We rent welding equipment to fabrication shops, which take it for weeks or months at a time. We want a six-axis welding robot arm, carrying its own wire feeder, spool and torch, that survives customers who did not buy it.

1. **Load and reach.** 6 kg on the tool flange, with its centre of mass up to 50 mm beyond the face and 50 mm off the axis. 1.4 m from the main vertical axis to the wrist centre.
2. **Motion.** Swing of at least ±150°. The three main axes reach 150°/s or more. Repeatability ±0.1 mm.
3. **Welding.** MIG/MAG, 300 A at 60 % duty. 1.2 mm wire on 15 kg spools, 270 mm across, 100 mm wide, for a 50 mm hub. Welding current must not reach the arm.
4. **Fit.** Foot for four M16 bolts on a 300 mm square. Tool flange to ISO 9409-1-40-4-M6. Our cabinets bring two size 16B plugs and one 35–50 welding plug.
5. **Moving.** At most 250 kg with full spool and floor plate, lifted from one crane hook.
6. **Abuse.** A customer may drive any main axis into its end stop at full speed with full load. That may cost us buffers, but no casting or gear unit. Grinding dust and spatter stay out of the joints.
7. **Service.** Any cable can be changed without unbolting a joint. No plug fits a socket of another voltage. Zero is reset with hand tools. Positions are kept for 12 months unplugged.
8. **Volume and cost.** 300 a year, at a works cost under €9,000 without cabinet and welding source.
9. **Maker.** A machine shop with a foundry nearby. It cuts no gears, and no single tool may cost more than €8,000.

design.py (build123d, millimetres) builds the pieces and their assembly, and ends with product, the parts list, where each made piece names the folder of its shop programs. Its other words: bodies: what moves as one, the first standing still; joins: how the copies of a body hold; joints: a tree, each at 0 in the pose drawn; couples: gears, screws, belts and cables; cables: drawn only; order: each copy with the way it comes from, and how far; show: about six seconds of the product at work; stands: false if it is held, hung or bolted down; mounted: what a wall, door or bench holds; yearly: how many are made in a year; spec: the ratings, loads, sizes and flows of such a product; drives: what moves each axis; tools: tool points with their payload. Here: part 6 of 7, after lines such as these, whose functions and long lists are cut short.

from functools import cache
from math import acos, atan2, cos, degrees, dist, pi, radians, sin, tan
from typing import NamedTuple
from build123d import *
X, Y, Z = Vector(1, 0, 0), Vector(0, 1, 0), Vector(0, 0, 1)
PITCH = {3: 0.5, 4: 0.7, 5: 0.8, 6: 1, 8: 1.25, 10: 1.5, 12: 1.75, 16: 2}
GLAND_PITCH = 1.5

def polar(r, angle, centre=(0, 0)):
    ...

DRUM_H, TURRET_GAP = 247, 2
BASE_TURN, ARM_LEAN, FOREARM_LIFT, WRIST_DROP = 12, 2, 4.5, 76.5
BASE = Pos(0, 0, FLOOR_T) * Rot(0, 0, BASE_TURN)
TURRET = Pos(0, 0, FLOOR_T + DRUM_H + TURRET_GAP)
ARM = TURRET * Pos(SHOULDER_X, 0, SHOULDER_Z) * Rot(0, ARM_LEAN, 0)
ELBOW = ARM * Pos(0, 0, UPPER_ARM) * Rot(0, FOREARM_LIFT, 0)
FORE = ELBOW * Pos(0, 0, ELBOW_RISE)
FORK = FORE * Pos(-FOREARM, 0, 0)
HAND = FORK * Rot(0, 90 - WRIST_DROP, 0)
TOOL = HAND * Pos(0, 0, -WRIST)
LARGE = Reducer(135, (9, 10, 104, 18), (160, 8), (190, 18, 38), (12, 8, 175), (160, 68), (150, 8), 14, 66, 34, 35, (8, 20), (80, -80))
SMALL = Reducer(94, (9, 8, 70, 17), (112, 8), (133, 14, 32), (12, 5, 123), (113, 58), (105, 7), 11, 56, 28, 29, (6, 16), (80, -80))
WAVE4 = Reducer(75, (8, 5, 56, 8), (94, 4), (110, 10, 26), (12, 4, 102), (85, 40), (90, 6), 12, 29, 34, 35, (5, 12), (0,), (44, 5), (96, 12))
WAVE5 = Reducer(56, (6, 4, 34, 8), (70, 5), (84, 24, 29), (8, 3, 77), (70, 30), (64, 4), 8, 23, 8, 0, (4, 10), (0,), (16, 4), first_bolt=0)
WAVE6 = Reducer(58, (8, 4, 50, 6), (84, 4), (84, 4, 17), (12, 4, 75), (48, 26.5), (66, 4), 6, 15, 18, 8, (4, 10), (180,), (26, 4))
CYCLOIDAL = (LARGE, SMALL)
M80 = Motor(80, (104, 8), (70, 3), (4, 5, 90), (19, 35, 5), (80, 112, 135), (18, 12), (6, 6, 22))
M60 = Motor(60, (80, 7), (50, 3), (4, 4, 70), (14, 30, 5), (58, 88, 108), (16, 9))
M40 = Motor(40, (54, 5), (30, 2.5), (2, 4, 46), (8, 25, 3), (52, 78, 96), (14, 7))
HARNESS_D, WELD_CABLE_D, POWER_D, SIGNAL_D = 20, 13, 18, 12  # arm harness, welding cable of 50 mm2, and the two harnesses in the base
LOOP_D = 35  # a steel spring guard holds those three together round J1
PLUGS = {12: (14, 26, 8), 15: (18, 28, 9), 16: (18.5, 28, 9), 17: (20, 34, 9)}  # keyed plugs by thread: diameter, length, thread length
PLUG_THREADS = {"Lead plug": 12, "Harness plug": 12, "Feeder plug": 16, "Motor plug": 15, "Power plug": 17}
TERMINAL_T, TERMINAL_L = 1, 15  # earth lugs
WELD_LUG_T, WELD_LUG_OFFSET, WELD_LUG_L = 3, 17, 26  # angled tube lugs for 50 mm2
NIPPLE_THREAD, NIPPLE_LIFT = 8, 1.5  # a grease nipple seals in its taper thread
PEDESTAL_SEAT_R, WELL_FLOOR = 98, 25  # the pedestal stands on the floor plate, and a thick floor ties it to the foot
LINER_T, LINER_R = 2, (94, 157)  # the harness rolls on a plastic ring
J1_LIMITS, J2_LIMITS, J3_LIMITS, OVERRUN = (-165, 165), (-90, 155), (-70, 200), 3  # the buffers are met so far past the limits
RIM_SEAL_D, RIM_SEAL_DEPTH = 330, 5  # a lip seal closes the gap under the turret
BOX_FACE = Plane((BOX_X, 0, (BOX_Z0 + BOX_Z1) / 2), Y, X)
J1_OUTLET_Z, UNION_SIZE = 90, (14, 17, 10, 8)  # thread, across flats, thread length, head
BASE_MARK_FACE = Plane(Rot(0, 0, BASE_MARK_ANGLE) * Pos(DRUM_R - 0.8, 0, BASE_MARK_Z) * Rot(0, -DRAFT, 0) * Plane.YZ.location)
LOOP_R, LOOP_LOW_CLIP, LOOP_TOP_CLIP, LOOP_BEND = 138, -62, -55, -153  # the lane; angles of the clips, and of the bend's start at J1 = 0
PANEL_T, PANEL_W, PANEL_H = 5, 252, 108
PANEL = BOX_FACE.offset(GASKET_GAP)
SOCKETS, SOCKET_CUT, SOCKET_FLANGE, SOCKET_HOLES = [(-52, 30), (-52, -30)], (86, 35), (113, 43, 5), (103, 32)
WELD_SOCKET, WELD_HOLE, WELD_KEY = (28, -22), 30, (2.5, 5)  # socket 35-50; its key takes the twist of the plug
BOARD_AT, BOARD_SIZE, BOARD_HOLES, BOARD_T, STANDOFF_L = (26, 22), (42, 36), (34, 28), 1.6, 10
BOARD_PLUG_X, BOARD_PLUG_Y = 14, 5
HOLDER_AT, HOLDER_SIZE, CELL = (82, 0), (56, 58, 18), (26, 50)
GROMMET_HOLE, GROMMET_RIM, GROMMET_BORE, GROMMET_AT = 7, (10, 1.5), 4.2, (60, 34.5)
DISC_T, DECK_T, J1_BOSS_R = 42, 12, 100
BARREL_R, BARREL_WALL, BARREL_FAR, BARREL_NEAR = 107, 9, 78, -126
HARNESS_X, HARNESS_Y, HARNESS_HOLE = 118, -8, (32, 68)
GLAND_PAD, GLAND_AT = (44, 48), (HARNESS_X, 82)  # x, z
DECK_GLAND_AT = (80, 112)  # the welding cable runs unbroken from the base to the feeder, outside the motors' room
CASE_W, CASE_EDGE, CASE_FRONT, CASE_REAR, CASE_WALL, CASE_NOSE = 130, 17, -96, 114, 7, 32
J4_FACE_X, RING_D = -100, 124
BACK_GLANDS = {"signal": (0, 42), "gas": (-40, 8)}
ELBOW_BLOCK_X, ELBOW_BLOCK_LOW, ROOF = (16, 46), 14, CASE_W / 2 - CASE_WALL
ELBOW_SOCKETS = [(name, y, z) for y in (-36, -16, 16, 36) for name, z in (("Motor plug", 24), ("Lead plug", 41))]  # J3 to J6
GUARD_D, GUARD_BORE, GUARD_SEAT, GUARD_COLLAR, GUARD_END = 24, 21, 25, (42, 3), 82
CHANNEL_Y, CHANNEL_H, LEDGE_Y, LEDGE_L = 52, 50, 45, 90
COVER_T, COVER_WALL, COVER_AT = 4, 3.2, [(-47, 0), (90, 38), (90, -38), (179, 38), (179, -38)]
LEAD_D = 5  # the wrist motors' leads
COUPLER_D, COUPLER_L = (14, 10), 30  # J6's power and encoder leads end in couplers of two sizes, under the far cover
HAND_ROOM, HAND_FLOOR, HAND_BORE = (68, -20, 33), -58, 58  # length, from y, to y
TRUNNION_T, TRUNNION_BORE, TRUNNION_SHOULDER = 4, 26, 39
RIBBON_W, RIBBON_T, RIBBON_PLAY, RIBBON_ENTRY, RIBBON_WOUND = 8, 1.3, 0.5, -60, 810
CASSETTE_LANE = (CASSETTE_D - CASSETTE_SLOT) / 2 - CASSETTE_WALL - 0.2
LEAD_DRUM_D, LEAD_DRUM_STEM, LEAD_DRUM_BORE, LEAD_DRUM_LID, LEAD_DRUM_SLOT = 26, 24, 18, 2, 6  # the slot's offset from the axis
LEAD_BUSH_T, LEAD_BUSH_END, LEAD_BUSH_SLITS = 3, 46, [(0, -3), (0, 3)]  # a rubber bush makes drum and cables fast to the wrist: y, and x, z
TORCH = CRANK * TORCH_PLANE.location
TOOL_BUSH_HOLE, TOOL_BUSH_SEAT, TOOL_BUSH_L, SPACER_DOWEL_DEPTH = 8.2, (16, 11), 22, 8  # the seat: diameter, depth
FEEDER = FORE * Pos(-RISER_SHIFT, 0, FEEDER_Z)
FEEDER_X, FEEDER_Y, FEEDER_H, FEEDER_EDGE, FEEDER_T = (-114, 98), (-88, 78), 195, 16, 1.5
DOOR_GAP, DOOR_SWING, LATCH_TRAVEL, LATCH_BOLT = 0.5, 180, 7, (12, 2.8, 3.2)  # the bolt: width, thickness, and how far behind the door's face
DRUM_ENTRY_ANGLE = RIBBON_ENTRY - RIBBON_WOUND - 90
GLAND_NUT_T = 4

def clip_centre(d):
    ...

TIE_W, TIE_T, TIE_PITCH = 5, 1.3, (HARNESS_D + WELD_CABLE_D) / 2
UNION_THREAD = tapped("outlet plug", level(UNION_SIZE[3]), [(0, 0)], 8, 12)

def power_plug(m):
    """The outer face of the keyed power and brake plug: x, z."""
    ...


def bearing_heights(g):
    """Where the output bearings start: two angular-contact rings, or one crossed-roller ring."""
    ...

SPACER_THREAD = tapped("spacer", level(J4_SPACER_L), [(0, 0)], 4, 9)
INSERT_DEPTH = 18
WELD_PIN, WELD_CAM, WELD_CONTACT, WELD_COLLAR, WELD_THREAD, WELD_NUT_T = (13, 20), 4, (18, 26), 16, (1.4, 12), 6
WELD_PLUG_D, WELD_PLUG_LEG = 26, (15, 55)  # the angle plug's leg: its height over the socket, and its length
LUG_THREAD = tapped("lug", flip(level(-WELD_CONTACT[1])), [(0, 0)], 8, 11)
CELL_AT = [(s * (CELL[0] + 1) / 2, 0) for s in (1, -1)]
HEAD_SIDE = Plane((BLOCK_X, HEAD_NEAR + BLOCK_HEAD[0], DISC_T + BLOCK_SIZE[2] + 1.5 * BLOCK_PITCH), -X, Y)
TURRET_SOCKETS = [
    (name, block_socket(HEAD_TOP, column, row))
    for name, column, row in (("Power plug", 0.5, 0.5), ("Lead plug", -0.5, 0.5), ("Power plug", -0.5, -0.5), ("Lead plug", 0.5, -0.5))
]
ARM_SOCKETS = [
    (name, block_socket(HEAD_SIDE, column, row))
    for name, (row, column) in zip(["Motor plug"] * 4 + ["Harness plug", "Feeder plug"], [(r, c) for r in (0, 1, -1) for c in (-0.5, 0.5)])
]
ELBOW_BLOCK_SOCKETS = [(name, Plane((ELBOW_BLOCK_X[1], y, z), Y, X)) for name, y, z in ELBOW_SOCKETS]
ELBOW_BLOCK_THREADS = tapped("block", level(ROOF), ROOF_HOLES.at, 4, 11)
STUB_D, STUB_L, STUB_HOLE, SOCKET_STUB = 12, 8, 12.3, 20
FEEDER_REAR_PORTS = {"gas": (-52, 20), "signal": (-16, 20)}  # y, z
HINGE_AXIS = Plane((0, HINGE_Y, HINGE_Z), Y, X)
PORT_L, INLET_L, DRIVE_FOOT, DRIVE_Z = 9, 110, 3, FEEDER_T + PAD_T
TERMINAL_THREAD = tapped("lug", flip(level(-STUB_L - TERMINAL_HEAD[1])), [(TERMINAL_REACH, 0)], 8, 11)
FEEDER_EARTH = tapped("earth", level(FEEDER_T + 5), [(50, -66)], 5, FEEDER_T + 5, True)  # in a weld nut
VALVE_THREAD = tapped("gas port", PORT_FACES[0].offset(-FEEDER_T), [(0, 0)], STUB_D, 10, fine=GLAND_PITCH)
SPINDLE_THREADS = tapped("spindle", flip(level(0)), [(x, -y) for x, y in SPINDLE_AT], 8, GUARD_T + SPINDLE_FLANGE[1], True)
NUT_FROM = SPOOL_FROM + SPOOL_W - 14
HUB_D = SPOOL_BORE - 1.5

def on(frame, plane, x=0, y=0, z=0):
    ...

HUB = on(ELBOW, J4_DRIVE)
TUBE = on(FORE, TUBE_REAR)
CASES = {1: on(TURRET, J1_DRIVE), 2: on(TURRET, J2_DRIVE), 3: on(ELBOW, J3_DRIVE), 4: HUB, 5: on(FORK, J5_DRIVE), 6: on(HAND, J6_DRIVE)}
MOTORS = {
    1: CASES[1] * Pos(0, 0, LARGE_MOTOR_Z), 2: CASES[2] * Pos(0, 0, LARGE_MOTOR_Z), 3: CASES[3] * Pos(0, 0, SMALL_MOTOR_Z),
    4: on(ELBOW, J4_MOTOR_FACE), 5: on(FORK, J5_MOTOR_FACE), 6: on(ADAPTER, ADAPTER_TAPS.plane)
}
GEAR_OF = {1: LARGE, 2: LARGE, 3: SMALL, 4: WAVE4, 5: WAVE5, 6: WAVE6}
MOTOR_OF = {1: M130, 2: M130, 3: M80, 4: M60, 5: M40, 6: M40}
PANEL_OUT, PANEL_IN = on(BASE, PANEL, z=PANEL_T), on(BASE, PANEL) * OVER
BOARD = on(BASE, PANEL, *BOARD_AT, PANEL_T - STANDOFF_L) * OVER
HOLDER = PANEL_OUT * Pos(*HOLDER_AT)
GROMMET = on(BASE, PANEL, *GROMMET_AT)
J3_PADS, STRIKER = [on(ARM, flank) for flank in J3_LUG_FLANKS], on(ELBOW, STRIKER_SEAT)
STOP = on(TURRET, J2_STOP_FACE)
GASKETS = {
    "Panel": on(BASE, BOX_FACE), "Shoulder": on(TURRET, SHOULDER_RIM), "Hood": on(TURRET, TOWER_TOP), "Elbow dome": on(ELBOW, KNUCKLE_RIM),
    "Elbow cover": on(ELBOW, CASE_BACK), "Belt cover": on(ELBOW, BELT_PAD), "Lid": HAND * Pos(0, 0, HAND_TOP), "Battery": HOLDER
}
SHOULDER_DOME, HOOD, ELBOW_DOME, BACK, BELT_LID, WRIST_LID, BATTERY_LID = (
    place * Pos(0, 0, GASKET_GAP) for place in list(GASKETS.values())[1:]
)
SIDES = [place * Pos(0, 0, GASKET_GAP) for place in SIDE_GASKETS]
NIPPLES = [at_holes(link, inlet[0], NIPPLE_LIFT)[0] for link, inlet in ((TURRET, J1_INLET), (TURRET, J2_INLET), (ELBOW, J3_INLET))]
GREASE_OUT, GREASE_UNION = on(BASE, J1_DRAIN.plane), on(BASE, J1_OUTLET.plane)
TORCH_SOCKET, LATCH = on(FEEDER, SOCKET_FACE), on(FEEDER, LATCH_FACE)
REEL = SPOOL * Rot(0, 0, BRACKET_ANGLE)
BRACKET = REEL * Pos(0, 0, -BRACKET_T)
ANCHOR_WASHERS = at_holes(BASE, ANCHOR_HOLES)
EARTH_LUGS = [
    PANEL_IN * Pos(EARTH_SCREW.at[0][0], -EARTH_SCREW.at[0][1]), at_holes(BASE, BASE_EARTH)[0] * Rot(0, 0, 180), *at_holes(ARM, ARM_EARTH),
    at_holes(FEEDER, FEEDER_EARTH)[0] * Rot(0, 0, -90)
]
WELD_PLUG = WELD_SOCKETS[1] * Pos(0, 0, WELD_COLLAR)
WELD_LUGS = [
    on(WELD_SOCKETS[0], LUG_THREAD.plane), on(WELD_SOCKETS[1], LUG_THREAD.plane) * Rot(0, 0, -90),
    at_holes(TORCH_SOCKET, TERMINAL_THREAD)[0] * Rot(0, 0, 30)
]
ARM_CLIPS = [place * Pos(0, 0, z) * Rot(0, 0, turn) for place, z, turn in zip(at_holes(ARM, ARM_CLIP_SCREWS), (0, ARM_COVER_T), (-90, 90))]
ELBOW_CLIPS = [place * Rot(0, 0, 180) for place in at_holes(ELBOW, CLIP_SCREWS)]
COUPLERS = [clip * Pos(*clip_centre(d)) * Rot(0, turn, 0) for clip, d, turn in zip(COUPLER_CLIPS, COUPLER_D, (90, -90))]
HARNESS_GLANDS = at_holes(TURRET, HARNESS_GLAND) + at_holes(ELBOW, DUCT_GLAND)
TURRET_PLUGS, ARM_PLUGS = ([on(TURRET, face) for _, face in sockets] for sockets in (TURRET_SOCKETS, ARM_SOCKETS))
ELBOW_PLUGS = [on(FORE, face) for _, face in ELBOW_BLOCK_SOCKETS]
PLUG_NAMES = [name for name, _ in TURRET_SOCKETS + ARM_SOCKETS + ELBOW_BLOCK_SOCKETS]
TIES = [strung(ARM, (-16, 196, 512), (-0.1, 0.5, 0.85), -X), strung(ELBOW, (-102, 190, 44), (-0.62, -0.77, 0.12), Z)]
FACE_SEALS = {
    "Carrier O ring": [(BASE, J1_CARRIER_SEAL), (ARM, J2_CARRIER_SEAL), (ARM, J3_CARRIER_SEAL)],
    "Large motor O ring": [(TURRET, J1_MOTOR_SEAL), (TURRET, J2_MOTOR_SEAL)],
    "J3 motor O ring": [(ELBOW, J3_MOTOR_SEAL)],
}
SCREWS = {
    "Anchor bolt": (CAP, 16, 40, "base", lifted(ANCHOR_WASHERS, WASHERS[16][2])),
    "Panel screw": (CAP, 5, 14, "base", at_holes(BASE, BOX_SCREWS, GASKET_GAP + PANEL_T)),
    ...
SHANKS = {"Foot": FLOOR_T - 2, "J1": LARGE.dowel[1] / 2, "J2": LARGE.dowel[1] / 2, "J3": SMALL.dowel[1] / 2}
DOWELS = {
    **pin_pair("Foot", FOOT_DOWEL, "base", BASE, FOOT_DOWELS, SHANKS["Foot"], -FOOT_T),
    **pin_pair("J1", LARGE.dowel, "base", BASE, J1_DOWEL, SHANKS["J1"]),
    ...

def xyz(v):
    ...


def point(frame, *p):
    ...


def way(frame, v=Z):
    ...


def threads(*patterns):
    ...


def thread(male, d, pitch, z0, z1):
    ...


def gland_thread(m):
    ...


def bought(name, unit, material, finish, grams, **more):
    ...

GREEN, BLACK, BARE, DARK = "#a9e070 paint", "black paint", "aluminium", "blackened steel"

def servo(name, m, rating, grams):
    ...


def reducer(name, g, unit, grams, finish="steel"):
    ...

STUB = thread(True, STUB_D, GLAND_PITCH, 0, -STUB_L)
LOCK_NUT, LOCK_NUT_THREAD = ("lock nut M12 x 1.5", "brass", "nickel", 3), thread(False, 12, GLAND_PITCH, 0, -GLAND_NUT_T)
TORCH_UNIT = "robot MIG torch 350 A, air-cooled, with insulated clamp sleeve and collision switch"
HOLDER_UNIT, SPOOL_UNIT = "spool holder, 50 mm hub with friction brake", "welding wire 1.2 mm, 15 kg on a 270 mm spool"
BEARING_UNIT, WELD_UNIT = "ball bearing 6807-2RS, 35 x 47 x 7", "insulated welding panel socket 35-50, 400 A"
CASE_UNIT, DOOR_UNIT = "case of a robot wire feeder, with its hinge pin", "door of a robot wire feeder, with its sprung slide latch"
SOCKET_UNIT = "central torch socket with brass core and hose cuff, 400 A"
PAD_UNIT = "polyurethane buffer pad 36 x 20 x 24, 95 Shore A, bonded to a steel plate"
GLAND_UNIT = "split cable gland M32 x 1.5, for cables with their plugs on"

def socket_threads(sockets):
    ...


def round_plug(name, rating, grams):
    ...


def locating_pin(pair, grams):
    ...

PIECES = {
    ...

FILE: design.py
    **servo("J3", M80, "750 W, 2.4 N m", (1800, 700, 550, 150)),
    **servo("J4", M60, "200 W, 0.64 N m", (680, 240, 300, 80)),
    **servo("Wrist", M40, "100 W, 0.32 N m", (330, 100, 170, 50)),
    **reducer(
        "Large", LARGE, "two-stage cycloidal reducer, size 60, ratio 121, 600 N m, with angular-contact main bearings",
        (2900, 5000, 300, 400)
    ),
    **reducer(
        "J3", SMALL, "two-stage cycloidal reducer, size 25, ratio 121, 245 N m, with angular-contact main bearings", (1250, 2100, 130, 160)
    ),
    **reducer("J4", WAVE4, "sealed hollow strain wave reducer, size 25, ratio 50, 39 N m, with crossed-roller bearing", (600, 420, 280, 190)),
    **reducer("J5", WAVE5, "sealed flat strain wave reducer, size 20, ratio 80, 24 N m, with crossed-roller bearing", (330, 200, 110, 50)),
    **reducer("J6", WAVE6, "sealed flat strain wave reducer, size 17, ratio 50, 11 N m, with crossed-roller bearing", (260, 170, 90, 35), GREEN),
    **bought("Large key", "parallel key DIN 6885 A 6 x 6 x 32", "steel", "steel", 9),
    **bought("J3 key", "parallel key DIN 6885 A 6 x 6 x 22", "steel", "steel", 6),
    **bought("Wrist bearing inner", BEARING_UNIT, "steel", "chrome", 13),
    **bought("Wrist bearing outer", BEARING_UNIT, "steel", "chrome", 16),
    **bought("J4 belt", "timing belt HTD 225-5M-9", "rubber CR", "black rubber", 8),
    **bought("J5 belt", "timing belt HTD 375-5M-9", "rubber CR", "black rubber", 13),
    **bought(
        "Hex spacer", "hexagon spacer M4 x 32, male and female", "steel", "zinc steel", 10,
        threads=threads(SPACER_THREAD) + thread(True, 4, PITCH[4], 0, -6)
    ),
    **bought("Stop buffer", "polyurethane spring 100 x 39 x 45, 95 Shore A", "TPU", "black rubber", 350),
    **bought("J1 stop pad", "polyurethane spring 40 x 17 x 50, 95 Shore A", "TPU", "black rubber", 60),
    **bought("J3 stop pad", PAD_UNIT, "TPU", "black rubber", 20),
    **bought("J3 pad plate", PAD_UNIT, "steel", "zinc steel", 49),
    **bought("Rim seal", f"axial lip seal {RIM_SEAL_D} NBR", "rubber NBR", "black rubber", 35),
    **bought("Hood strip", "self-adhesive closed-cell sponge strip, wedge section", "foam", "black rubber", 3),
    **bought("J3 mark", "self-adhesive aluminium index strip 16 x 6", "aluminium", "#d8c4a8 paint", 0.1),
    **bought("Saddle insert", "slit rubber insert for a 20 mm cable clamp", "rubber NBR", "black rubber", 17),
    **bought("Lead bush", "slit rubber bush for two flat cables", "rubber NBR", "black rubber", 8),
    **bought("Grommet", "slit rubber grommet for a 7 mm hole", "rubber NBR", "black rubber", 0.4),
    **bought("Lug boot", "insulating boot for an angled 50 mm2 lug", "silicone rubber", "#b02820 plastic", 9),
    **bought(
        "Grease nipple", "grease nipple DIN 71412 A M6 x 1", "steel", "zinc steel", 3,
        threads=thread(True, 6, PITCH[6], 0, -NIPPLE_THREAD)
    ),
    **bought("Grease elbow", "swivel elbow M8 for a 6 mm hose", "brass", "nickel", 14, threads=thread(True, 8, PITCH[8], 0, -NIPPLE_THREAD)),
    **bought(
        "Grease union", "bulkhead union M14 x 1.5 for a 6 mm hose", "brass", "nickel", 24,
        threads=threads(UNION_THREAD) + thread(True, UNION_SIZE[0], GLAND_PITCH, 0, -UNION_SIZE[2])
    ),
    **bought(
        "Heavy connector", "heavy-duty connector 16B, single-lever bulkhead housing with keyed modular insert and gas coupling, 500 V 40 A",
        "aluminium", "grey paint", 260
    ),
    **bought(
        "Welding socket", WELD_UNIT, "bakelite", "black plastic", 30,
        threads=thread(True, WELD_HOLE, GLAND_PITCH, -WELD_THREAD[0], -WELD_THREAD[1])
    ),
    **bought("Welding socket nut", WELD_UNIT, "bakelite", "black plastic", 8, threads=thread(False, WELD_HOLE, GLAND_PITCH, 0, -WELD_NUT_T)),
    **bought(
        "Welding contact", WELD_UNIT, "brass", "brass", 60,
        threads=threads(LUG_THREAD) + thread(False, WELD_PIN[0], WELD_CAM, WELD_COLLAR - 2, WELD_COLLAR - WELD_PIN[1] - 3)
    ),
    **bought(
        "Welding plug", "angle welding plug 35-50 in a rubber sleeve, 400 A", "brass", "black rubber", 150,
        threads=thread(True, WELD_PIN[0], WELD_CAM, 0, -WELD_PIN[1])
    ),
    **bought("Welding lug", "angled crimp tube lug M8, 50 mm2", "copper", "nickel", 25),
    "Standoff": {"bought": f"STANDOFF M3x{STANDOFF_L}"},
    **bought("Battery holder", "clip holder for two C cells, with leads", "PP", "black plastic", 22),
    **bought("Backup cell", "primary cell ER26500, 3.6 V 8.5 Ah, not rechargeable", "steel", "#1878c8 plastic", 52),
    **bought(
        "Turret plug block", "potted distributor block on the base harnesses, ten keyed sockets, 500 V 40 A, with push-in gas coupling",
        "PA6-GF30 V0", "#d8d2b8 plastic", 300, threads=socket_threads(TURRET_SOCKETS + ARM_SOCKETS)
    ),
    **bought(
        "Elbow plug block", "potted distributor block on the arm harness, eight keyed sockets, 500 V 16 A, with gas way", "PA6-GF30 V0",
        "#d8d2b8 plastic", 180, threads=threads(ELBOW_BLOCK_THREADS) + socket_threads(ELBOW_BLOCK_SOCKETS)
    ),
    **round_plug("Lead plug", "8 poles, 30 V 2 A", 10),
    **round_plug("Harness plug", "12 poles, 30 V 1.5 A", 10),
    **round_plug("Feeder plug", "7 poles, 125 V 5 A", 20),
    **round_plug("Motor plug", "3 poles and earth for 630 V 14 A, and 2 for the brake", 20),
    **round_plug("Power plug", "500 V 40 A", 25),
    **bought("J6 power coupler", "keyed in-line plug and socket, round to flat cable, 6 poles, 250 V 4 A", "PA6-GF30 V0", "black plastic", 8),
    **bought("J6 signal coupler", "keyed in-line plug and socket, round to flat cable, 6 poles, 30 V 1.5 A", "PA6", "black plastic", 4),
    **bought("Signal coupler", "in-line plug and socket, 7 poles, 24 V 5 A", "PA6", "black plastic", 20),
    **bought("Switch coupler", "in-line plug and socket, 2 poles, 24 V 1 A", "PA6", "#9a8a7c plastic", 6),
    **bought("Harness gland", GLAND_UNIT, "PA6", "black plastic", 15, threads=gland_thread(32)),
    **bought("Harness gland half", GLAND_UNIT, "PA6", "black plastic", 15, threads=gland_thread(32)),
    **bought("Welding cable gland", "cable gland M20 x 1.5", "PA6", "black plastic", 12, threads=gland_thread(20)),
    **bought("Service gland", "cable gland M12 x 1.5", "brass", "nickel", 13, threads=gland_thread(12)),
    **bought("Gland nut", *LOCK_NUT, threads=LOCK_NUT_THREAD),
    **bought("Feeder nut", *LOCK_NUT, threads=LOCK_NUT_THREAD),
    **bought("Conduit gland", "insulating cable gland M16 x 1.5", "PA6", "black plastic", 7, threads=gland_thread(16)),
    **bought("Cable clip", "rubber-lined P-clip 13 x 12", "steel", "zinc steel", 7),
    **bought("Loop clip", "rubber-lined P-clip 35 x 15", "steel", "zinc steel", 22),
    **bought("Coupler clip", "rubber-lined P-clip 14 x 12", "steel", "zinc steel", 7),
    **bought("Lead clip", "rubber-lined P-clip 10 x 12", "steel", "zinc steel", 6),
    **bought("Cable tie", "cable tie 5 x 200", "PA6", "black plastic", 1),
    **bought("Hose tie", "cable tie 12 x 200", "PA6", "#2a2a2e plastic", 4),
    **bought("Earth lug", "crimp ring terminal M5, 6 mm2", "copper", "nickel", 2),
    **bought("Feeder bush", "insulating flanged bush for M6", "bakelite", "#5a3018 plastic", 1),
    **bought("Tool bush", f"insulating flanged bush for M6, {TOOL_BUSH_L} long", "phenolic laminate", "#5a3018 plastic", 1),
    **bought("Torch sleeve", TORCH_UNIT, "bakelite", "#5a4a40 plastic", 17),
    **bought("Torch body", TORCH_UNIT, "brass", "#b3a393 paint", 900),
    **bought("Torch strap", TORCH_UNIT, "copper", "#7d7770 plastic", 110),
    **bought("Torch cuff", TORCH_UNIT, "PA6", "black plastic", 160),
    **bought("Torch neck", TORCH_UNIT, "copper", "#2c2a2c paint", 330),
    **bought("Torch nozzle", TORCH_UNIT, "copper", "#4a403c paint", 90),
    **bought("Contact tip", TORCH_UNIT, "copper", "copper", 25),
    # The feeder is sold as one unit; it is listed by its parts
    **bought("Feeder case", CASE_UNIT, "steel", "#b9b2a6 paint", 1600, threads=threads(FEEDER_EARTH)),
    **bought("Hinge pin", CASE_UNIT, "steel", "zinc steel", 6),
    **bought("Feeder door", DOOR_UNIT, "steel", "#f8743f paint", 850),
    **bought("Feeder latch", DOOR_UNIT, "PA6", "black plastic", 8),
    **bought("Latch bolt", DOOR_UNIT, "PA6", "black plastic", 3),
    **bought("Feeder drive", "four-roll wire drive with geared motor, 24 V 80 W", "steel", "dark grey paint", 3200),
    **bought("Gas valve", "solenoid gas valve, 24 V 5 W", "brass", "brass", 150, threads=threads(VALVE_THREAD)),
    **bought("Feeder torch socket", SOCKET_UNIT, "PA6", "black plastic", 150, threads=thread(True, SOCKET_STUB, GLAND_PITCH, 0, -STUB_L)),
    **bought("Torch terminal", SOCKET_UNIT, "brass", "brass", 170, threads=threads(TERMINAL_THREAD)),
    **bought(
        "Torch socket nut", "lock nut M20 x 1.5", "PA6", "black plastic", 2,
        threads=thread(False, SOCKET_STUB, GLAND_PITCH, 0, -GLAND_NUT_T)
    ),
    **bought("Feeder port", "bulkhead fitting M12 x 1.5", "PA6", "black plastic", 12, threads=STUB),
    **bought("Wire inlet", "quick coupling for a wire conduit", "PA6", "#3a3430 plastic", 40, threads=STUB),
    **bought("Spool guard", "spool cover for 300 mm spools", "PC", "clear", 700),
    **bought("Spool spindle", HOLDER_UNIT, "steel", "zinc steel", 620, threads=threads(SPINDLE_THREADS)),
    **bought("Spool hub", HOLDER_UNIT, "PA6", "black plastic", 220, threads=thread(True, HUB_D, 3, NUT_FROM + 16, NUT_FROM - 4)),
    **bought(
        "Spool nut", "star nut for a 50 mm spool hub", "PA6", "#38383c plastic", 55,
        threads=thread(False, HUB_D, 3, NUT_FROM, NUT_FROM + 18)
    ),
    **bought("Spool", SPOOL_UNIT, "PS", "#24262e plastic", 650),
    **bought("Wire coil", SPOOL_UNIT, "steel", "copper", 15000),
    **{name: {"bought": f"ORING {copies[0][1].bore}x{copies[0][1].cord}"} for name, copies in FACE_SEALS.items()},
    "Feeder washer": {"bought": "ISO7089 M6"},
    "Tool washer": {"bought": "ISO7089 M6"},
    "Anchor washer": {"bought": "ISO7089 M16"},
    "J4 plate washer": {"bought": "ISO7089 M4"},
    "J5 plate washer": {"bought": "ISO7089 M4"},
    **{name: {"bought": f"{s[0]} M{s[1]}x{s[2]}"} for name, s in SCREWS.items()},
    **{name: {"bought": f"ISO2338 {d[0]}x{d[1]}"} for name, d in DOWELS.items() if name.endswith("dowel")},
    **bought("Tool dowel", "parallel pin ISO 2338 6 h8 x 16", "steel", "steel", 3.5),
    **locating_pin("Foot", 38),
    **locating_pin("J1", 7),
    **locating_pin("J2", 7),
    **locating_pin("J3", 3),
}


def one(*names):
    return [f"{name}-1" for name in names]


def many(name, count, first=1):
    return [f"{name}-{k}" for k in range(first, first + count)]


def each(name):
    return many(name, len({**SCREWS, **DOWELS}[name][-1]))


# Which copies each axis takes: the name and number of its motor and of its reducer
MOTOR_NAMES = {1: ("Large", 1), 2: ("Large", 2), 3: ("J3", 1), 4: ("J4", 1), 5: ("Wrist", 1), 6: ("Wrist", 2)}
GEAR_NAMES = {1: ("Large", 1), 2: ("Large", 2), 3: ("J3", 1), 4: ("J4", 1), 5: ("J5", 1), 6: ("J6", 1)}


def motor(j, part):
    return f"{MOTOR_NAMES[j][0]} motor {part}-{MOTOR_NAMES[j][1]}"


def gear(j, part):
    return f"{GEAR_NAMES[j][0]} {part}-{GEAR_NAMES[j][1]}"


def motor_case(j):
    return [motor(j, part) for part in ("stator", "brake", "encoder")]


def gear_case(j):
    name, k = GEAR_NAMES[j]
    count = len(bearing_heights(GEAR_OF[j]))
    return [
        gear(j, "reducer case"), *many(f"{name} main bearing", count, count * (k - 1) + 1),
        gear(j, "O ring" if GEAR_OF[j] in CYCLOIDAL else "input seal")
    ]


def drive_case(j):
    return [*motor_case(j), *gear_case(j), gear(j, "oil seal")]


def welding_socket(k):
    return [f"{name}-{k}" for name in ("Welding socket", "Welding contact")]


FEEDER_PARTS = [
    *one("Feeder case", "Hinge pin", "Feeder drive", "Gas valve", "Feeder torch socket", "Torch terminal", "Torch socket nut", "Wire inlet"),
    *many("Feeder port", 4), *many("Feeder nut", 4), *welding_socket(2), "Welding socket nut-2", *many("Welding lug", 2, 2), "Earth lug-4"
]
TORCH_PARTS = one("Torch body", "Torch sleeve", "Torch strap", "Torch cuff", "Torch neck", "Torch nozzle", "Contact tip")
PLUG_COPIES = [f"{name}-{PLUG_NAMES[: k + 1].count(name)}" for k, name in enumerate(PLUG_NAMES)]
TURRET_LEAD_PLUGS, ELBOW_LEAD_PLUGS = PLUG_COPIES[: len(TURRET_PLUGS)], PLUG_COPIES[-len(ELBOW_PLUGS) :]
ARM_LEAD_PLUGS = PLUG_COPIES[len(TURRET_PLUGS) : -len(ELBOW_PLUGS)]
BODIES = {
    "base": [*one("Floor plate", "Base", "Carrier O ring"), gear(1, "reducer output")],
    "turret": [
        *one(
            "Turret", "Shoulder dome", "Motor hood", "Zero mark", "Turret plug block", "Harness gland", "Welding cable gland",
            "Spool bracket", "Conduit gland", "Spool guard", "Spool spindle", "Stop sleeve", "Stop buffer", "Shoulder gasket", "Hood gasket",
            "Hood strip", "Harness gland half"
        ),
        *many("Large motor O ring", 2), *many("Grease nipple", 2), "Loop clip-2", *TURRET_LEAD_PLUGS, *ARM_LEAD_PLUGS, *drive_case(1),
        *drive_case(2)
    ],
    "upper arm": [
        *one("Upper arm", "Arm cover", "J2 clamp ring", "J3 clamp ring", "Cable tie", "J3 mark"),
        *many("Cable saddle", 2), *many("Saddle insert", 2),
        *many("Cable clip", 2), "Earth lug-3", *many("Carrier O ring", 2, 2), *many("J3 stop pad", 2), *many("J3 pad plate", 2),
        gear(2, "reducer output"), gear(3, "reducer output")
    ],
    "elbow": [
        *one(
            "Elbow housing", "Elbow dome", "Elbow cover", "Elbow plug block", "J3 motor O ring", "J4 motor plate", "J4 belt", "Belt cover",
            "Elbow dome gasket", "Elbow cover gasket", "Belt cover gasket", "Riser foot", "Riser post", "Riser top", "Feeder pad",
            "Welding plug", "Hose tie", "Signal coupler", "J3 striker"
        ),
        "Harness gland-2", "Harness gland half-2", "Grease nipple-3", "Cable tie-2", *many("Cable clip", 2, 3), *ELBOW_LEAD_PLUGS,
        *many("Feeder bush", 4), *many("Feeder washer", 4), *many("Service gland", 2), *many("Gland nut", 2), *many("Hex spacer", 3),
        *many("J4 plate washer", 3), "J3 mark-2", *FEEDER_PARTS, *drive_case(3), *drive_case(4),
    ],
    "feeder door": one("Feeder door", "Feeder latch"),
    "latch bolt": one("Latch bolt"),
    "forearm": [
        *one(
            "Forearm hub", "Cable guard", "Forearm tube", "Wrist fork", "Trunnion", "Wrist bearing inner", "J5 motor plate", "J5 belt",
            "Lead clip", "Coupler clip", "J6 power coupler", "J6 signal coupler", "Lead cassette"
        ),
        *many("Side cover", 2), *many("Side gasket", 2), *many("J5 plate washer", 4), gear(4, "reducer output"), "J4 input seal-2",
        *drive_case(5)
    ],
    "wrist": [
        *one("Wrist body", "Wrist lid", "Lid gasket", "Lead bush", "Lead drum", "Wrist bearing outer", "J6 adapter"),
        gear(5, "reducer output"), *drive_case(6)
    ],
    "flange": [
        *one("Tool flange", "Torch spacer", "Torch disc", "Torch bracket", "Torch cradle", "Torch cap", "Switch coupler"), *TORCH_PARTS,
        *many("Tool bush", 4), *many("Tool washer", 4), gear(6, "reducer output")
    ],
    **{f"J{j} rotor": [motor(j, "rotor"), gear(j, "key"), gear(j, "reducer input")] for j in (1, 2, 3)},
    **{f"J{j} rotor": [motor(j, "rotor"), f"J{j} motor pulley-1"] for j in (4, 5)},
    **{f"J{j} input": [gear(j, "reducer input"), f"J{j} reducer pulley-1"] for j in (4, 5)},
    "J6 rotor": [motor(6, "rotor"), gear(6, "reducer input")],
    "spool": one("Spool hub", "Spool", "Wire coil", "Spool nut"),
}
for fastener, (*_, body, _) in {**SCREWS, **DOWELS}.items():
    BODIES[body] += each(fastener)


class Drive(NamedTuple):
    on: str
    moves: str
    carrier: str  # the link that holds the motor
    frame: Location
    axis: Vector
    limits: tuple  # about the zero pose
    drawn: float
    ratio: int  # of the reducer's input to the joint
    rated: float
    peak: float
    speed: float


# J1, J2 and J3 have buffers just past their limits; the wrist axes are limited by the controller alone. J5's lower limit spares the hose.
AXES = {
    1: Drive("base", "turret", "turret", TURRET, Z, J1_LIMITS, -BASE_TURN, -121, 600, 1500, 170),
    2: Drive("turret", "upper arm", "turret", ARM, -Y, J2_LIMITS, -ARM_LEAN, 121, 600, 1500, 170),
    3: Drive("upper arm", "elbow", "elbow", ELBOW, Y, J3_LIMITS, FOREARM_LIFT, -121, 230, 600, 200),
    4: Drive("elbow", "forearm", "elbow", HUB, Z, (-170, 170), 0, -50, 33, 73, 450),
    5: Drive("forearm", "wrist", "forearm", FORK, -Y, (-105, 120), WRIST_DROP, -80, 18, 44, 320),
    6: Drive("wrist", "flange", "wrist", TOOL, Z, (-360, 360), 0, -50, 7, 23, 520),
}


def hinge(name, parent, child, frame, axis, **more):
    return {"name": name, "type": "hinge", "on": parent, "moves": child, "at": point(frame), "axis": axis, **more}


JOINTS = [
    *[hinge(f"J{j}", a.on, a.moves, a.frame, way(a.frame, a.axis), range=[end - a.drawn for end in a.limits]) for j, a in AXES.items()],
    *[hinge(f"J{j} rotor", a.carrier, f"J{j} rotor", MOTORS[j], way(a.frame, a.axis)) for j, a in AXES.items()],
    *[hinge(f"J{j} input", AXES[j].carrier, f"J{j} input", CASES[j], way(AXES[j].frame, AXES[j].axis)) for j in (4, 5)],
    hinge("spool", "turret", "spool", REEL, way(REEL), holds_by=one("Spool hub", "Spool spindle")),
    hinge(
        "door", "elbow", "feeder door", on(FEEDER, HINGE_AXIS), way(FEEDER, -X), range=[0, DOOR_SWING], after={"latch": LATCH_TRAVEL},
        holds_by="hand"
    ),
    {
        "name": "latch", "type": "slide", "on": "feeder door", "moves": "latch bolt", "at": point(LATCH), "axis": way(FEEDER),
        "range": [0, LATCH_TRAVEL], "holds_by": "hand"
    },
]
COUPLES = [
    *[
        {
            "follows": f"J{j} {'input' if j in (4, 5) else 'rotor'}", "drive": f"J{j}", "ratio": a.ratio,
            "between": [gear(j, "reducer input"), gear(j, "reducer output")], "unit": True
        }
        for j, a in AXES.items()
    ],
    *[
        {
            "follows": f"J{j} rotor", "drive": f"J{j} input", "between": one(f"J{j} motor pulley", f"J{j} reducer pulley"),
            "belt": f"J{j} belt-1"
        }
        for j in (4, 5)
    ],
]
DOWELLED = {
    "Foot dowel": "Floor plate", "J1 dowel": "Base", "J2 dowel": "Upper arm", "J3 dowel": "Upper arm", "Hub dowel": "Forearm hub",
    "Fork dowel": "Wrist fork", "Tool dowel": "Torch spacer", "J4 dowel": "Forearm hub", "J5 dowel": "Wrist body", "J6 dowel": "Tool flange",
    "Torch dowel": "Torch bracket", "Bracket dowel": "Torch bracket"
}
DOWELLED.update({f"{pair} diamond pin": DOWELLED[f"{pair} dowel"] for pair in SHANKS})
JOINS = [
    *[[pin, f"{piece}-1", "press"] for name, piece in DOWELLED.items() for pin in each(name)],
    *[[gear(j, "oil seal"), gear(j, "reducer case"), "press"] for j in AXES],
    *[[standoff, "Connector plate-1", "press"] for standoff in many("Standoff", 4)],
    *[[cell, "Battery holder-1", "snap"] for cell in many("Backup cell", 2)],
    [*one("Wrist bearing inner", "Trunnion"), "press"],
    [*one("Rim seal", "Base"), "press"],
    [*one("Stop buffer", "Stop sleeve"), "press"],
    *[[pad, plate, "glue"] for pad, plate in zip(many("J3 stop pad", 2), many("J3 pad plate", 2))],  # bonded by their supplier
    [*one("Lead bush", "Wrist body"), "press"],
    [*one("Hinge pin", "Feeder case"), "press"],
    [*one("Hood strip", "Motor hood"), "glue"],
    *[[mark, link, "glue"] for mark, link in zip(many("J3 mark", 2), one("Upper arm", "Elbow housing"))],
    [*one("Hose tie", "Feeder torch socket"), "tie"],
    [*one("Lead drum", "Lead bush"), "press"],
    [*one("Lug boot", "Welding lug"), "press"],
    [*one("Grommet", "Connector plate"), "press"],
    [*one("Coupler clip", "J6 power coupler"), "clamp"],
    [*one("Lead clip", "J6 signal coupler"), "clamp"],
    [*one("Riser post", "Riser foot"), "weld"],
    [*one("Riser post", "Riser top"), "weld"],
    [*one("Torch cap", "Torch sleeve"), "clamp"],
    [*one("Torch cradle", "Torch sleeve"), "clamp"],
]


# ---------------------------------------------------------------- order of assembly
def put(copies, frame, v=Z, travel=60):
    return {"put": [copies] if isinstance(copies, str) else copies, "from": way(frame, v), "travel": travel}


def first(copies):
    return {"put": [copies] if isinstance(copies, str) else copies}


def group(name, *steps):
    return {"group": name, "steps": list(steps)}


def fit(name, start=0, count=None, travel=0):
    """Screws or dowels, each along its own axis."""
    *_, length, _, places = {**SCREWS, **DOWELS}[name]
    return put(each(name)[start:][:count], places[start], Z, travel or length + 10)


def pins(pair):
    return [fit(f"{pair} dowel"), fit(f"{pair} diamond pin")]


def from_the_sides(copies, places, lift):
    """Copies that are brought in from the nearer side, and then along their axis."""
    return [
        {"put": [c for c, p in zip(copies, places) if s * p.position.Y > 0], "path": [way(places[0], Z * lift), [0, 150 * s, 0]]}
        for s in (1, -1)
    ]


def flange_ring(name):
    return from_the_sides(each(name), SCREWS[name][-1], SCREWS[name][2] + 5)


def whole_motor(j):
    return [*motor_case(j), motor(j, "rotor")]


def whole_gear(j):
    wave_generator = [] if GEAR_OF[j] in CYCLOIDAL else [gear(j, "reducer input")]
    return [*gear_case(j), gear(j, "reducer output"), *wave_generator, *["J4 input seal-2"] * (j == 4)]


def sealed_gear(j, *steps):
    return group(f"J{j} reducer", first(whole_gear(j)), put(gear(j, "oil seal"), CASES[j], -Z, 20), *steps)


def cycloidal_drive(j, travel):
    """The reducer goes in from the output side, the motor with its input gear from the other."""
    return [
        sealed_gear(j), put(f"@J{j} reducer", CASES[j], -Z, 100), fit(f"J{j} case screw"),
        group(
            f"J{j} motor", first(whole_motor(j)), put(gear(j, "key"), MOTORS[j], X, 10), put(gear(j, "reducer input"), MOTORS[j], -Z),
            fit(f"J{j} gear screw")
        ),
        put(motor(j, "O ring"), MOTORS[j], Z, travel), put(f"@J{j} motor", MOTORS[j], Z, travel), fit(f"J{j} motor screw"),
        put(f"Grease nipple-{j}", NIPPLES[j - 1], Z, 30),
    ]


def belt_motor(j):
    """The motor on its slotted plate, with its pulley."""
    return group(
        f"J{j} motor", first(f"J{j} motor plate-1"), put(whole_motor(j), MOTORS[j]), fit(f"J{j} motor screw"),
        put(f"J{j} motor pulley-1", MOTORS[j], -Z), fit(f"J{j} pinion set screw")
    )


def covered(cover, name, screws_name, travel=60):
    """A gasket, its cover and the cover's screws."""
    return [put(f"{name} gasket-1", GASKETS[name]), put(cover, GASKETS[name], Z, travel), fit(screws_name)]

def j3_pad(k):
    return [put([f"J3 stop pad-{k + 1}", f"J3 pad plate-{k + 1}"], J3_PADS[k], Z, 40), fit("J3 pad screw", 2 * k, 2)]


def split_gland(k):
    return put([f"Harness gland-{k + 1}", f"Harness gland half-{k + 1}"], HARNESS_GLANDS[k])


def clipped_coupler(name, clip):
    return [group(f"{name} in its clip", first(f"{clip}-1"), put(f"{name}-1", FORK, X, COUPLER_L)), put(f"@{name} in its clip", FORK, Y)]


def captive(name, washers):
    """Screws that come with their washers on."""
    places = SCREWS[name][-1]
    return [
        step
        for screw, washer, place in zip(each(name), washers, places)
        for step in (group(f"{screw} with washer", first(screw), put(washer, place, -Z, 20)), put(f"@{screw} with washer", place, Z, 160))
    ]


def tied(copies):
    return {"put": copies, "in_place": "tied"}


ORDER = [
    # The base harnesses go down through the deck with their block. The guard is wound on round them and the welding cable, greased,
    # and clipped under the deck; its other end is clipped in the well while the turret hangs over it
    group(
        "turret", first("Turret-1"), *cycloidal_drive(1, 320), *cycloidal_drive(2, 200),
        put("Stop sleeve-1", STOP), fit("J2 stop screw"), put("Stop buffer-1", STOP),
        put("Turret plug block-1", TURRET, Z, 220), fit("Turret block screw", travel=220), put(TURRET_LEAD_PLUGS, TURRET, Z, 160),
        put("Welding cable gland-1", TURRET), put("Loop clip-2", TURRET, -Z), fit("Deck clip screw"),
        put("Zero mark-1", TURRET, -X), fit("Zero mark screw"),
    ),
    group(
        "pedestal", first("Base-1"), put("Well liner-1", BASE, Z, 240), fit("Liner screw"),
        put("Grease elbow-1", GREASE_OUT, Z, 20), put("Grease union-1", GREASE_UNION, Z, 30), fit("J1 outlet plug"),
        put("Earth lug-2", EARTH_LUGS[1], Z, 20), fit("Earth screw", 1), put("Zero mark-2", on(BASE, BASE_MARK_FACE)), fit("Base mark screw"),
        {"put": ["Harness shelf-1"], "path": [way(BASE, X * -45), way(BASE, Z * 60)]}, fit("Shelf screw"),
        put("Rim seal-1", BASE), *pins("J1"), put("Carrier O ring-1", BASE), put("Loop clip-1", BASE, Z, 240), fit("Well clip screw"),
        put("@turret", BASE, Z, 350), fit("J1 carrier screw"),
        put("Stop yoke-1", BASE), fit("Yoke screw"), put("Stop dog-1", BASE), put(many("J1 stop pad", 2), BASE), fit("Stop rod"),
    ),
    first("Floor plate-1"), fit("Foot diamond pin"), put("@pedestal", BASE), fit("Foot dowel"),
    *from_the_sides(many("Anchor washer", 4), ANCHOR_WASHERS, 45), fit("Anchor bolt"),
    group(
        "connector panel", first("Connector plate-1"), put(many("Standoff", 4), PANEL_OUT, Z, 20),
        put(many("Heavy connector", 2), PANEL_OUT), fit("Connector screw"),
        put(welding_socket(1), PANEL_OUT), put("Welding socket nut-1", PANEL_IN, Z, 30), put("Earth lug-1", PANEL_IN, Z, 30),
        fit("Earth screw", 0, 1), put("Battery board-1", PANEL_IN), fit("Board screw"),
        put("Grommet-1", PANEL_OUT, Z, 20), put("Battery holder-1", PANEL_OUT), fit("Holder screw"),
        put("Welding lug-1", PANEL_IN), fit("Base lug screw"), put("Lug boot-1", PANEL_IN),
    ),
    *covered("@connector panel", "Panel", "Panel screw", 120),
    put(many("Backup cell", 2), PANEL_OUT), *covered("Battery cover-1", "Battery", "Battery cover screw"),
    group(
        "upper arm", first("Upper arm-1"), *pins("J2"), *pins("J3"), put(many("Carrier O ring", 2, 2), ARM, -Y),
        put("Arm cover-1", ARM, Y), fit("Arm cover screw"), put("Earth lug-3", ARM, Y), fit("Arm earth screw"), *j3_pad(0), *j3_pad(1),
    ),
    put("@upper arm", ARM, Y), put("J2 clamp ring-1", ARM, Y), fit("J2 carrier screw"), fit("J2 outlet plug"),
    # The J4 belt is led onto its pulleys and tried for tension through the window. The finished arm harness goes out through the duct
    # and later into the turret, one plug at a time through the open M32 holes; then the split glands are closed round it
    group(
        "elbow", first("Elbow housing-1"), *cycloidal_drive(3, 200), put("J3 striker-1", STRIKER), fit("Striker screw"),
        sealed_gear(4, put("J4 reducer pulley-1", HUB), fit("J4 wheel set screw"), put(many("Hex spacer", 3), HUB)),
        put("@J4 reducer", HUB, -Z, 100), fit("J4 case screw"),
        put("J4 belt-1", HUB, Z, 200), belt_motor(4), put("@J4 motor", HUB, Z, 200), *captive("J4 plate screw", many("J4 plate washer", 3)),
        *covered("Belt cover-1", "Belt cover", "Belt cover screw"),
        {"put": ["Elbow plug block-1"], "path": [way(FORE, Vector(0, -3, -ELBOW_BLOCK_LOW)), way(FORE, X * 110)]}, fit("Elbow block screw"),
        split_gland(1),
    ),
    put("@elbow", ELBOW, -Y), put("J3 clamp ring-1", ARM, Y), fit("J3 carrier screw"), fit("J3 outlet plug"),
    put(ARM_LEAD_PLUGS, TURRET, Y, 20), split_gland(0),
    put(many("Saddle insert", 2), ARM, Y), put(many("Cable saddle", 2), ARM, Y),
    fit("Saddle screw"), put(many("Cable clip", 2), ARM, Y), fit("Lower clip screw"), fit("Upper clip screw"),
    put(many("Cable clip", 2, 3), ELBOW), fit("Clip screw"), tied(many("Cable tie", 2)),
    group("hub", first("Forearm hub-1"), put("Cable guard-1", HUB, -Z, 120), fit("Guard screw"), fit("Hub dowel"), fit("J4 dowel")),
    put("@hub", HUB, -Z, 120), fit("Hub screw"), put("Forearm tube-1", TUBE), *flange_ring("Tube rear screw"),
    group(
        "wrist", first("Wrist fork-1"), fit("Fork dowel"), group("wrist body", first("Wrist body-1"), fit("J5 dowel")),
        put("@wrist body", FORK, -X, 130), sealed_gear(5), put("@J5 reducer", FORK, -Y), fit("J5 case screw"), fit("J5 output screw"),
        put("Lead bush-1", FORK, Y),
        group("trunnion", first("Trunnion-1"), put(one("Wrist bearing outer", "Wrist bearing inner"), HAND, -Y, 20)),
        put("@trunnion", FORK, Y), fit("Trunnion screw"), put("Lead cassette-1", FORK, Y), fit("Cassette screw"),
        put("Lead drum-1", FORK, Y), *clipped_coupler("J6 power coupler", "Coupler clip"), *clipped_coupler("J6 signal coupler", "Lead clip"),
        fit("Lead clip screw"),
        belt_motor(5), put("@J5 motor", FORK, -Y, 130), put(many("J5 plate washer", 4), FORK, -Y), fit("J5 plate screw"),
        put("J5 belt-1", FORK, -Y), put("J5 reducer pulley-1", FORK, -Y), fit("J5 wheel set screw"),
        group("J6 motor", first("J6 adapter-1"), put(whole_motor(6), HAND), fit("J6 motor screw")), put("@J6 motor", HAND, -Z, 130),
        sealed_gear(6), put("@J6 reducer", HAND, -Z), fit("J6 case screw"), fit("J6 wave screw"), fit("J6 grease plug"),
        group("tool flange", first("Tool flange-1"), fit("J6 dowel")), put("@tool flange", TOOL, -Z), fit("Flange screw"),
    ),
    put("@wrist", TUBE), *flange_ring("Tube front screw"),
    put("Side gasket-1", SIDES[0]), put("Side cover-1", SIDES[0]), fit("Side cover screw", 0, len(COVER_AT)),
    put("Side gasket-2", SIDES[1]), put("Side cover-2", SIDES[1]), fit("Side cover screw", len(COVER_AT)),
    *covered("Wrist lid-1", "Lid", "Wrist lid screw"), put(ELBOW_LEAD_PLUGS, FORE, X, 90),
    group("elbow cover", first("Elbow cover-1"), put(many("Service gland", 2), BACK), put(many("Gland nut", 2), BACK, -Z)),
    *covered("@elbow cover", "Elbow cover", "Elbow cover screw"), *covered("Elbow dome-1", "Elbow dome", "Elbow dome screw"),
    *covered("Shoulder dome-1", "Shoulder", "Shoulder dome screw", 80),
    group("hood", first("Motor hood-1"), put("Hood strip-1", HOOD, -X, 20)), *covered("@hood", "Hood", "Hood screw"),
    put(many("J3 mark", 2), ARM, -X, 20),
    group("riser", first("Riser foot-1"), put("Riser post-1", FORE), put("Riser top-1", FORE)),
    put("@riser", FORE), fit("Riser screw"),
    group(
        "feeder", first("Feeder case-1"), put("Feeder pad-1", FEEDER, Z, 200), put("Gas valve-1", FEEDER, -X, 30),
        put([*many("Feeder port", 2), "Wire inlet-1"], FEEDER, X, 20), put(welding_socket(2), FEEDER, X, 40),
        put("Feeder torch socket-1", FEEDER, -X, 20), put(many("Feeder port", 2, 3), FEEDER, -X, 20),
        put(["Feeder nut-1", "Feeder nut-4", "Welding socket nut-2"], FEEDER, -X, 30),
        put([*many("Feeder nut", 2, 2), "Torch socket nut-1"], FEEDER, X, 20), put("Torch terminal-1", FEEDER, X, 100),
        put("Welding lug-2", FEEDER, -X, 20), fit("Feeder lug screw", 0, 1), put("Welding lug-3", FEEDER, X, 20), fit("Feeder lug screw", 1),
        {"put": ["Feeder drive-1"], "path": [way(FEEDER, Z * 3), way(FEEDER, Y * -170)]}, put("Earth lug-4", FEEDER), fit("Feeder earth screw"),
    ),
    put("@feeder", FORE), put(many("Feeder bush", 4), FORE, Z, 20), put(many("Feeder washer", 4), FORE, Z, 20), fit("Feeder screw"),
    put(one("Feeder door", "Feeder latch", "Latch bolt"), FORE, Z, 220), put("Hinge pin-1", FORE, X, 180), put("Welding plug-1", FORE, X, 30),
    group("insulating flange", first("Torch spacer-1"), put("Tool dowel-1", TOOL, Z, 30)), put("@insulating flange", TOOL, -Z),
    put("Torch disc-1", TOOL, -Z), group("torch bracket", first("Torch bracket-1"), fit("Bracket dowel"), fit("Torch dowel", travel=40)),
    put("@torch bracket", TOOL, -Z), put(many("Tool bush", 4), TOOL, -Z), put(many("Tool washer", 4), TOOL, -Z), fit("Tool screw"),
    put("Torch cradle-1", TORCH, -X), fit("Cradle screw"), put(TORCH_PARTS, TORCH, -X), put("Torch cap-1", TORCH, -X), fit("Clamp screw"),
    fit("Clocking screw"), tied(one("Hose tie")), {"put": one("Signal coupler", "Switch coupler"), "in_place": "threaded"},
    put("Spool bracket-1", REEL), fit("Spool bracket screw"), put("Conduit gland-1", BRACKET, X, 20), put("Spool guard-1", REEL),
    put(one("Spool spindle", "Spool hub"), REEL, Z, 140), fit("Spindle screw"),
    put(one("Spool", "Wire coil"), REEL, Z, 140), put("Spool nut-1", REEL),
]


# ---------------------------------------------------------------- cables
def along(body, frame, *points):
    return [(body, (frame * Pos(*p)).position) for p in points]


def held(body, place, v, *p):
    """A station in a clip, tie or coupler, which sets the cable's way."""
    return [(body, (place * Pos(*p)).position, way(place, v))]


def clipped(body, place, d, sense):
    return held(body, place, X * sense, *clip_centre(d))


def cable(d, finish, leaves, *stretches, enters):
    """A cable through the points of its stretches, with the way it leaves its first end and enters its last."""
    stations = [station for stretch in stretches for station in stretch]
    at = [station[1] for station in stations]
    ways = [
        ((b - a).normalized() * (c - b).length + (c - b).normalized() * (b - a).length).normalized() for a, b, c in zip(at, at[1:], at[2:])
    ]
    through = [[body, xyz(p), xyz(fixed[0] if fixed else w)] for (body, p, *fixed), w in zip(stations, [leaves, *ways, enters])]
    return {"d": d, "finish": finish, "through": through}


def rolling_loop(offset=0, bearing=0):
    """The spring guard, or a cable off its middle: along the liner, up through half a turn, and back under the deck.

    The bend rolls by half of J1's travel, and stays short of both clips when the buffers are squeezed.
    """
    (out, inward), lift, bend = polar(offset, bearing), clip_centre(LOOP_D)[2], LOOP_BEND - BASE_TURN / 2
    low, top = WELL_FLOOR + LINER_T + lift, DRUM_H + TURRET_GAP + DISC_T - DECK_T - lift
    ends = ((LOOP_LOW_CLIP + 5, 0), (LOOP_TOP_CLIP - BASE_TURN + 5, 180))
    lower, upper = ([(end + (bend - end) * k / 4, turn) for k in range(4)] for end, turn in ends)
    radius, stations = (top - low) / 2 - inward, []
    for angle, turn in (*lower, *[(bend, turn) for turn in range(0, 181, 30)], *upper[::-1]):
        back, up = polar(1, turn)
        place = BASE * Rot(0, 0, angle - degrees(radius * up / LOOP_R))
        stations += held("base" if turn <= 90 else "turret", place, Vector(0, -back, up), LOOP_R + out, 0, (low + top) / 2 - radius * back)
    return stations


def from_plug(body, place, m=12):
    return along(body, place, (0, 0, PLUGS[m][1]))


def arm_lead(k, d, finish):
    """One of the arm harness's leads, from its own plug into the sleeve, where they lie round the gas hose."""
    name, face = ARM_SOCKETS[k]
    in_sleeve = HARNESS_MOUTH + (face.origin - HEAD_SIDE.origin).normalized() * (HARNESS_D - 7) / 2
    return cable(d, finish, Y, from_plug("turret", ARM_PLUGS[k], PLUG_THREADS[name]), along("turret", TURRET, in_sleeve), enters=Y)


def from_elbow_plug(k):
    return from_plug("elbow", ELBOW_PLUGS[k], PLUG_THREADS[ELBOW_SOCKETS[k][0]])


def motor_lead(j, plug_of, d, leaves, *stretches, slant=0, side=0):
    """It enters the motor's plug at its outer face, or on one side where a wall is near."""
    m = MOTOR_OF[j]
    (x, z), finish, width = (plug_of(m), *((ORANGE, m.plug[0]) if plug_of is power_plug else (SHIELDED, 0.8 * m.plug[0])))
    end = along(AXES[j].carrier, MOTORS[j], (x - 4 * abs(side), side * width / 2, z))
    return cable(d, finish, leaves, *stretches, end, enters=way(MOTORS[j], Vector(abs(side) - 1, -side, slant).normalized()))


def through_j4(socket, y, z, loop):
    """One of the four wrist leads, from its plug by a service loop into the forearm tube."""
    return [
        *from_elbow_plug(socket),
        *along("elbow", FORE, *loop, (56, y, z), (J4_FACE_X + GUARD_END + 6, y, z), (J4_FACE_X + GUARD_END - 10, y, z)),
        *along("forearm", FORE, (J4_FACE_X - 20, y, z), (J4_FACE_X - 40, y, z), (-260, 5 * y, 5 * z))
    ]


def j6_lead(k, finish, from_elbow, *in_fork):
    """Past the J5 motor to its coupler; it doesn't move with J5."""
    end = along("forearm", COUPLERS[k], (0, 0, -COUPLER_L / 2))
    return cable(LEAD_D, finish, REARWARD, from_elbow, along("forearm", FORK, *in_fork), end, enters=FORWARD)


def j6_ribbon(k, plug_of, to_cassette, fold, *in_wrist):
    """A flat cable from its coupler, round the cassette, into the drum, and by a fold along J5 through the bush to the motor."""
    y, side, pitch = CHANNEL_Y + TRUNNION_T + RIBBON_PLAY + RIBBON_W / 2, RIBBON_T * (0.5 - k), 2 * RIBBON_T + 0.1
    spare = CASSETTE_LANE - pitch * RIBBON_WOUND / 360 - (LEAD_DRUM_D + pitch) / 2

    def wound(body, r, angle, back=0):
        along_x, along_z = polar(1, angle - 90)
        x, z = polar(r + side, angle)
        return held(body, FORK, Vector(along_x, 0, along_z), x - back * along_x, y, z - back * along_z)[0]

    turns = [
        wound(
            "forearm" if 2 * a < RIBBON_WOUND else "wrist",
            CASSETTE_LANE - (pitch * a + spare * max(0, a + 360 - RIBBON_WOUND)) / 360, RIBBON_ENTRY - a
        )
        for a in range(0, RIBBON_WOUND, 45)
    ]
    u, v = LEAD_BUSH_SLITS[k]
    on_drum = (LEAD_DRUM_D + pitch) / 2
    into_drum = [wound("wrist", on_drum, DRUM_ENTRY_ANGLE + 90), wound("wrist", LEAD_DRUM_SLOT, DRUM_ENTRY_ANGLE, on_drum - LEAD_DRUM_SLOT)]
    return motor_lead(
        6, plug_of, RIBBON_T, FORWARD, along("forearm", COUPLERS[k], (0, 0, COUPLER_L / 2)),
        along("forearm", FORK, (to_cassette[0], y, to_cassette[1])), [turns[0], *(station[:2] for station in turns[1:])],
        into_drum, along("wrist", HAND, *fold),
        *[held("wrist", HAND, -Y, u, end, v) for end in (LEAD_BUSH_END, HAND_ROOM[2])], along("wrist", HAND, *in_wrist), side=1
    )


RUBBER, ORANGE, SHIELDED = "black rubber", "#e07020 plastic", "#2f8f50 plastic"
EARTH = "#b8c030 plastic"
INSERT_X, BOX_MID, PORT_X = PANEL.origin.X + PANEL_T - INSERT_DEPTH, BOX_FACE.origin.Z, FEEDER_X[1] + PORT_L
REARWARD, SIDEWAYS = way(FORE, X), way(FORE, Y)
FORWARD = way(FORE, -X)
POLES = [("#c02020 plastic", 0, -1.25), ("black plastic", 3, 1.25)]  # finish, place on the holder, place in the plug
CELL_LEADS = [(finish, x + dx, s * BOARD_PLUG_Y + dy) for (x, _), s in zip(CELL_AT, (-1, 1)) for finish, dx, dy in POLES]
GROMMET_WAYS = [polar(1.2, angle) for angle in (150, 60, 240, 330)]
INNER_FRONT, INNER_REAR = FEEDER_X[0] + STUB_L, FEEDER_X[1] - STUB_L
HARNESS_MOUTH, UP_THE_DECK = Vector(GLAND_AT[0], BARREL_FAR - 4, GLAND_AT[1]), Vector(0, *polar(1, 45))


def from_elbow_block(name, *loop):
    """From the elbow's plug block by a loop to a gland, through which the line slides as the cover comes off."""
    through_gland = [held("elbow", FORE, X, CASE_REAR + x, *BACK_GLANDS[name]) for x in (-4, 18)]
    return [*along("elbow", FORE, *loop), *through_gland[0], *through_gland[1]]


def into_feeder(name, *in_case):
    port = FEEDER_REAR_PORTS[name]
    return along("elbow", FEEDER, (PORT_X, *port), (INNER_REAR, *port), *in_case)


def coupler_half(body, place, *heights):
    return [held(body, place, Z, 0, 0, z)[0] for z in heights]


def earth_lead(body, k, leaves, *stretches):
    return cable(3, EARTH, leaves, *stretches, along(body, EARTH_LUGS[k], (-TERMINAL_L, 0, 2.5)), enters=way(EARTH_LUGS[k], X))


def cell_lead(k, under_cover, behind):
    """From the holder, through the grommet, to the battery board."""
    finish, x, y = CELL_LEADS[k]
    return cable(
        1.6, finish, way(PANEL_OUT), along("base", HOLDER, (x, HOLDER_SIZE[1] / 2 - 2, HOLDER_SIZE[2]), *under_cover),
        *[held("base", GROMMET, -Z, *GROMMET_WAYS[k], z) for z in (PANEL_T + GROMMET_RIM[1], -GROMMET_RIM[1])],
        along("base", GROMMET, *behind), along("base", BOARD, (BOARD_PLUG_X, y, BOARD_T + 7)), enters=way(PANEL_OUT)
    )


def lug_end(body, k):
    return along(body, WELD_LUGS[k], (WELD_LUG_OFFSET, 0, WELD_LUG_L))


def in_feeder(d, finish, *points):
    return cable(
        d, finish, FORWARD, along("elbow", FEEDER, *points), enters=way(FEEDER, (Vector(points[-1]) - Vector(points[-2])).normalized())
    )


# Supply, from the control cabinet (3 x 380 V, 6 kVA) and the welding source; both stand apart. Emergency stop, gate
# and enabling switch open the cabinet's two contactors: the amplifiers lose power and all brakes close.
# Each rail has its breaker or fuse at its source; harnesses meet at the plug blocks in turret and elbow.
# The arm harness is a slit sleeve round seven lines, each with its own plug: four motor leads (M15: three phases, earth, brake), one
# encoder lead (M12: four pairs, 5 V and backup), the feeder's lead (M16: 7 poles) and the gas hose (push-in).
#   Motor rails, 3 x 220 V from six amplifiers, by the upper base connector (40 A a contact) and the power harness:
#     J1, J2: 11 A, 33 A peak, 2.5 mm2;  J3: 4.2 A, 13 A peak, 1 mm2;  J4: 1.6 A, 5 A peak, and J5, J6: 1.1 A, 3.3 A peak, 0.5 mm2
#   Brake rail, 24 V 4 A from the cabinet, one relay output for each brake (0.9, 0.9, 0.5, 0.3, 0.3, 0.3 A), in each motor's power lead
#   Encoder rail, 5 V 1 A from the amplifiers, and one RS-485 pair each, by the lower base connector and the shielded signal harness
#   Backup rail, 3.6 V 1 mA from the two cells by the battery board (diodes and a 100 mA fuse), to all six encoders in the signal harness
#   Feeder rail, 24 V 5 A from the welding source: feeder motor, gas valve, and the torch's collision switch to a safety input
#   Welding current, 300 A at 60 % duty: base socket, one 50 mm2 cable to the feeder's plug and socket, torch terminal, torch hose
#   Shielding gas, 15 l/min, by the upper base connector and a 6 mm hose in the harness to the feeder's valve, then in the torch hose
#   Earth: from the upper connector to the lugs on the connector plate and the base, in each power lead to its motor and that motor's
#     link, and from the arm harness to the lugs on the upper arm and in the feeder's case
CABLES = [
    # J1: the spring guard, which is hollow (32 mm inside) and carries the next three cables. Each of these has a service loop
    # between the connector plate and the guard, so that the wired plate comes 150 mm out of its box
    cable(LOOP_D, "steel", rolling_loop()[0][2], rolling_loop(), enters=rolling_loop()[-1][2]),
    cable(
        POWER_D, RUBBER, way(BASE, -X),
        along(
            "base", BASE, (INSERT_X, -62, BOX_MID + SOCKETS[0][1] - 4), (122, -23, 211), (97, 14, 212), (61, 93, 175), (98, 95, 58),
            (131, 45, 38), (141, 0, 38), (127, -63, 40)
        ),
        rolling_loop(7, 254), along("turret", TURRET, (109, -76, 16), (117, -49, 18), (HARNESS_X, HARNESS_Y + 4, DISC_T)), enters=UP_THE_DECK
    ),
    cable(
        SIGNAL_D, SHIELDED, way(BASE, -X),
        along(
            "base", BASE, (INSERT_X, -34, BOX_MID + SOCKETS[1][1]), (161, -26, 163), (117, -3, 174), (67, 63, 163), (78, 93, 79),
            (118, 31, 38), (122, -34, 44), (103, -79, 52)
        ),
        rolling_loop(10, 123), along("turret", TURRET, (108, -69, 1), (118, -20, 9), (HARNESS_X, HARNESS_Y + 25, DISC_T)), enters=UP_THE_DECK
    ),
    # The welding cable goes on through the deck, is clipped to the upper arm and the elbow, and tied to the harness across J3
    cable(
        WELD_CABLE_D, RUBBER, way(BASE, -X), lug_end("base", 0),
        along("base", BASE, (133, 60, 165), (102, 99, 137), (119, 104, 55), (155, 35, 34), (156, -24, 49), (122, -87, 53)),
        rolling_loop(9.5, 40), along("turret", TURRET, (150, -21, 2), (145, -2, -4), (83, 109, 10)),
        held("turret", TURRET, Z, *DECK_GLAND_AT, DISC_T - DECK_T), held("turret", TURRET, Z, *DECK_GLAND_AT, DISC_T + 18),
        along("turret", TURRET, (70, 132, 108), (30, 176, 128), (-60, 204, 124), (-160, 206, 132)),
        along("upper arm", ARM, (-52, 192, -66), (-62, 164, 10)), clipped("upper arm", ARM_CLIPS[0], WELD_CABLE_D, -1),
        along("upper arm", ARM, (-68, 186, 150), (-70, 204, 230), (-64, 190, 320)), clipped("upper arm", ARM_CLIPS[1], WELD_CABLE_D, 1),
        held("upper arm", TIES[0], Z, TIE_PITCH, 0, 0), along("elbow", ELBOW, (-33, 240, -54), (-43, 264, 6), (-66, 243, 51)),
        *[held("elbow", TIES[1], Z, TIE_PITCH, 0, z) for z in (-TIE_W / 2, TIE_W / 2)],
        along("elbow", ELBOW, (-124, 136, 78), (-122, 90, 116), (-117, 71, 160), (-96, 62, 222)),
        *[clipped("elbow", place, WELD_CABLE_D, -1) for place in ELBOW_CLIPS[::-1]], along("elbow", ELBOW, (107, 53, 259)),
        along("elbow", WELD_PLUG, (0, -WELD_PLUG_LEG[1], WELD_PLUG_LEG[0])), enters=way(FORE)
    ),
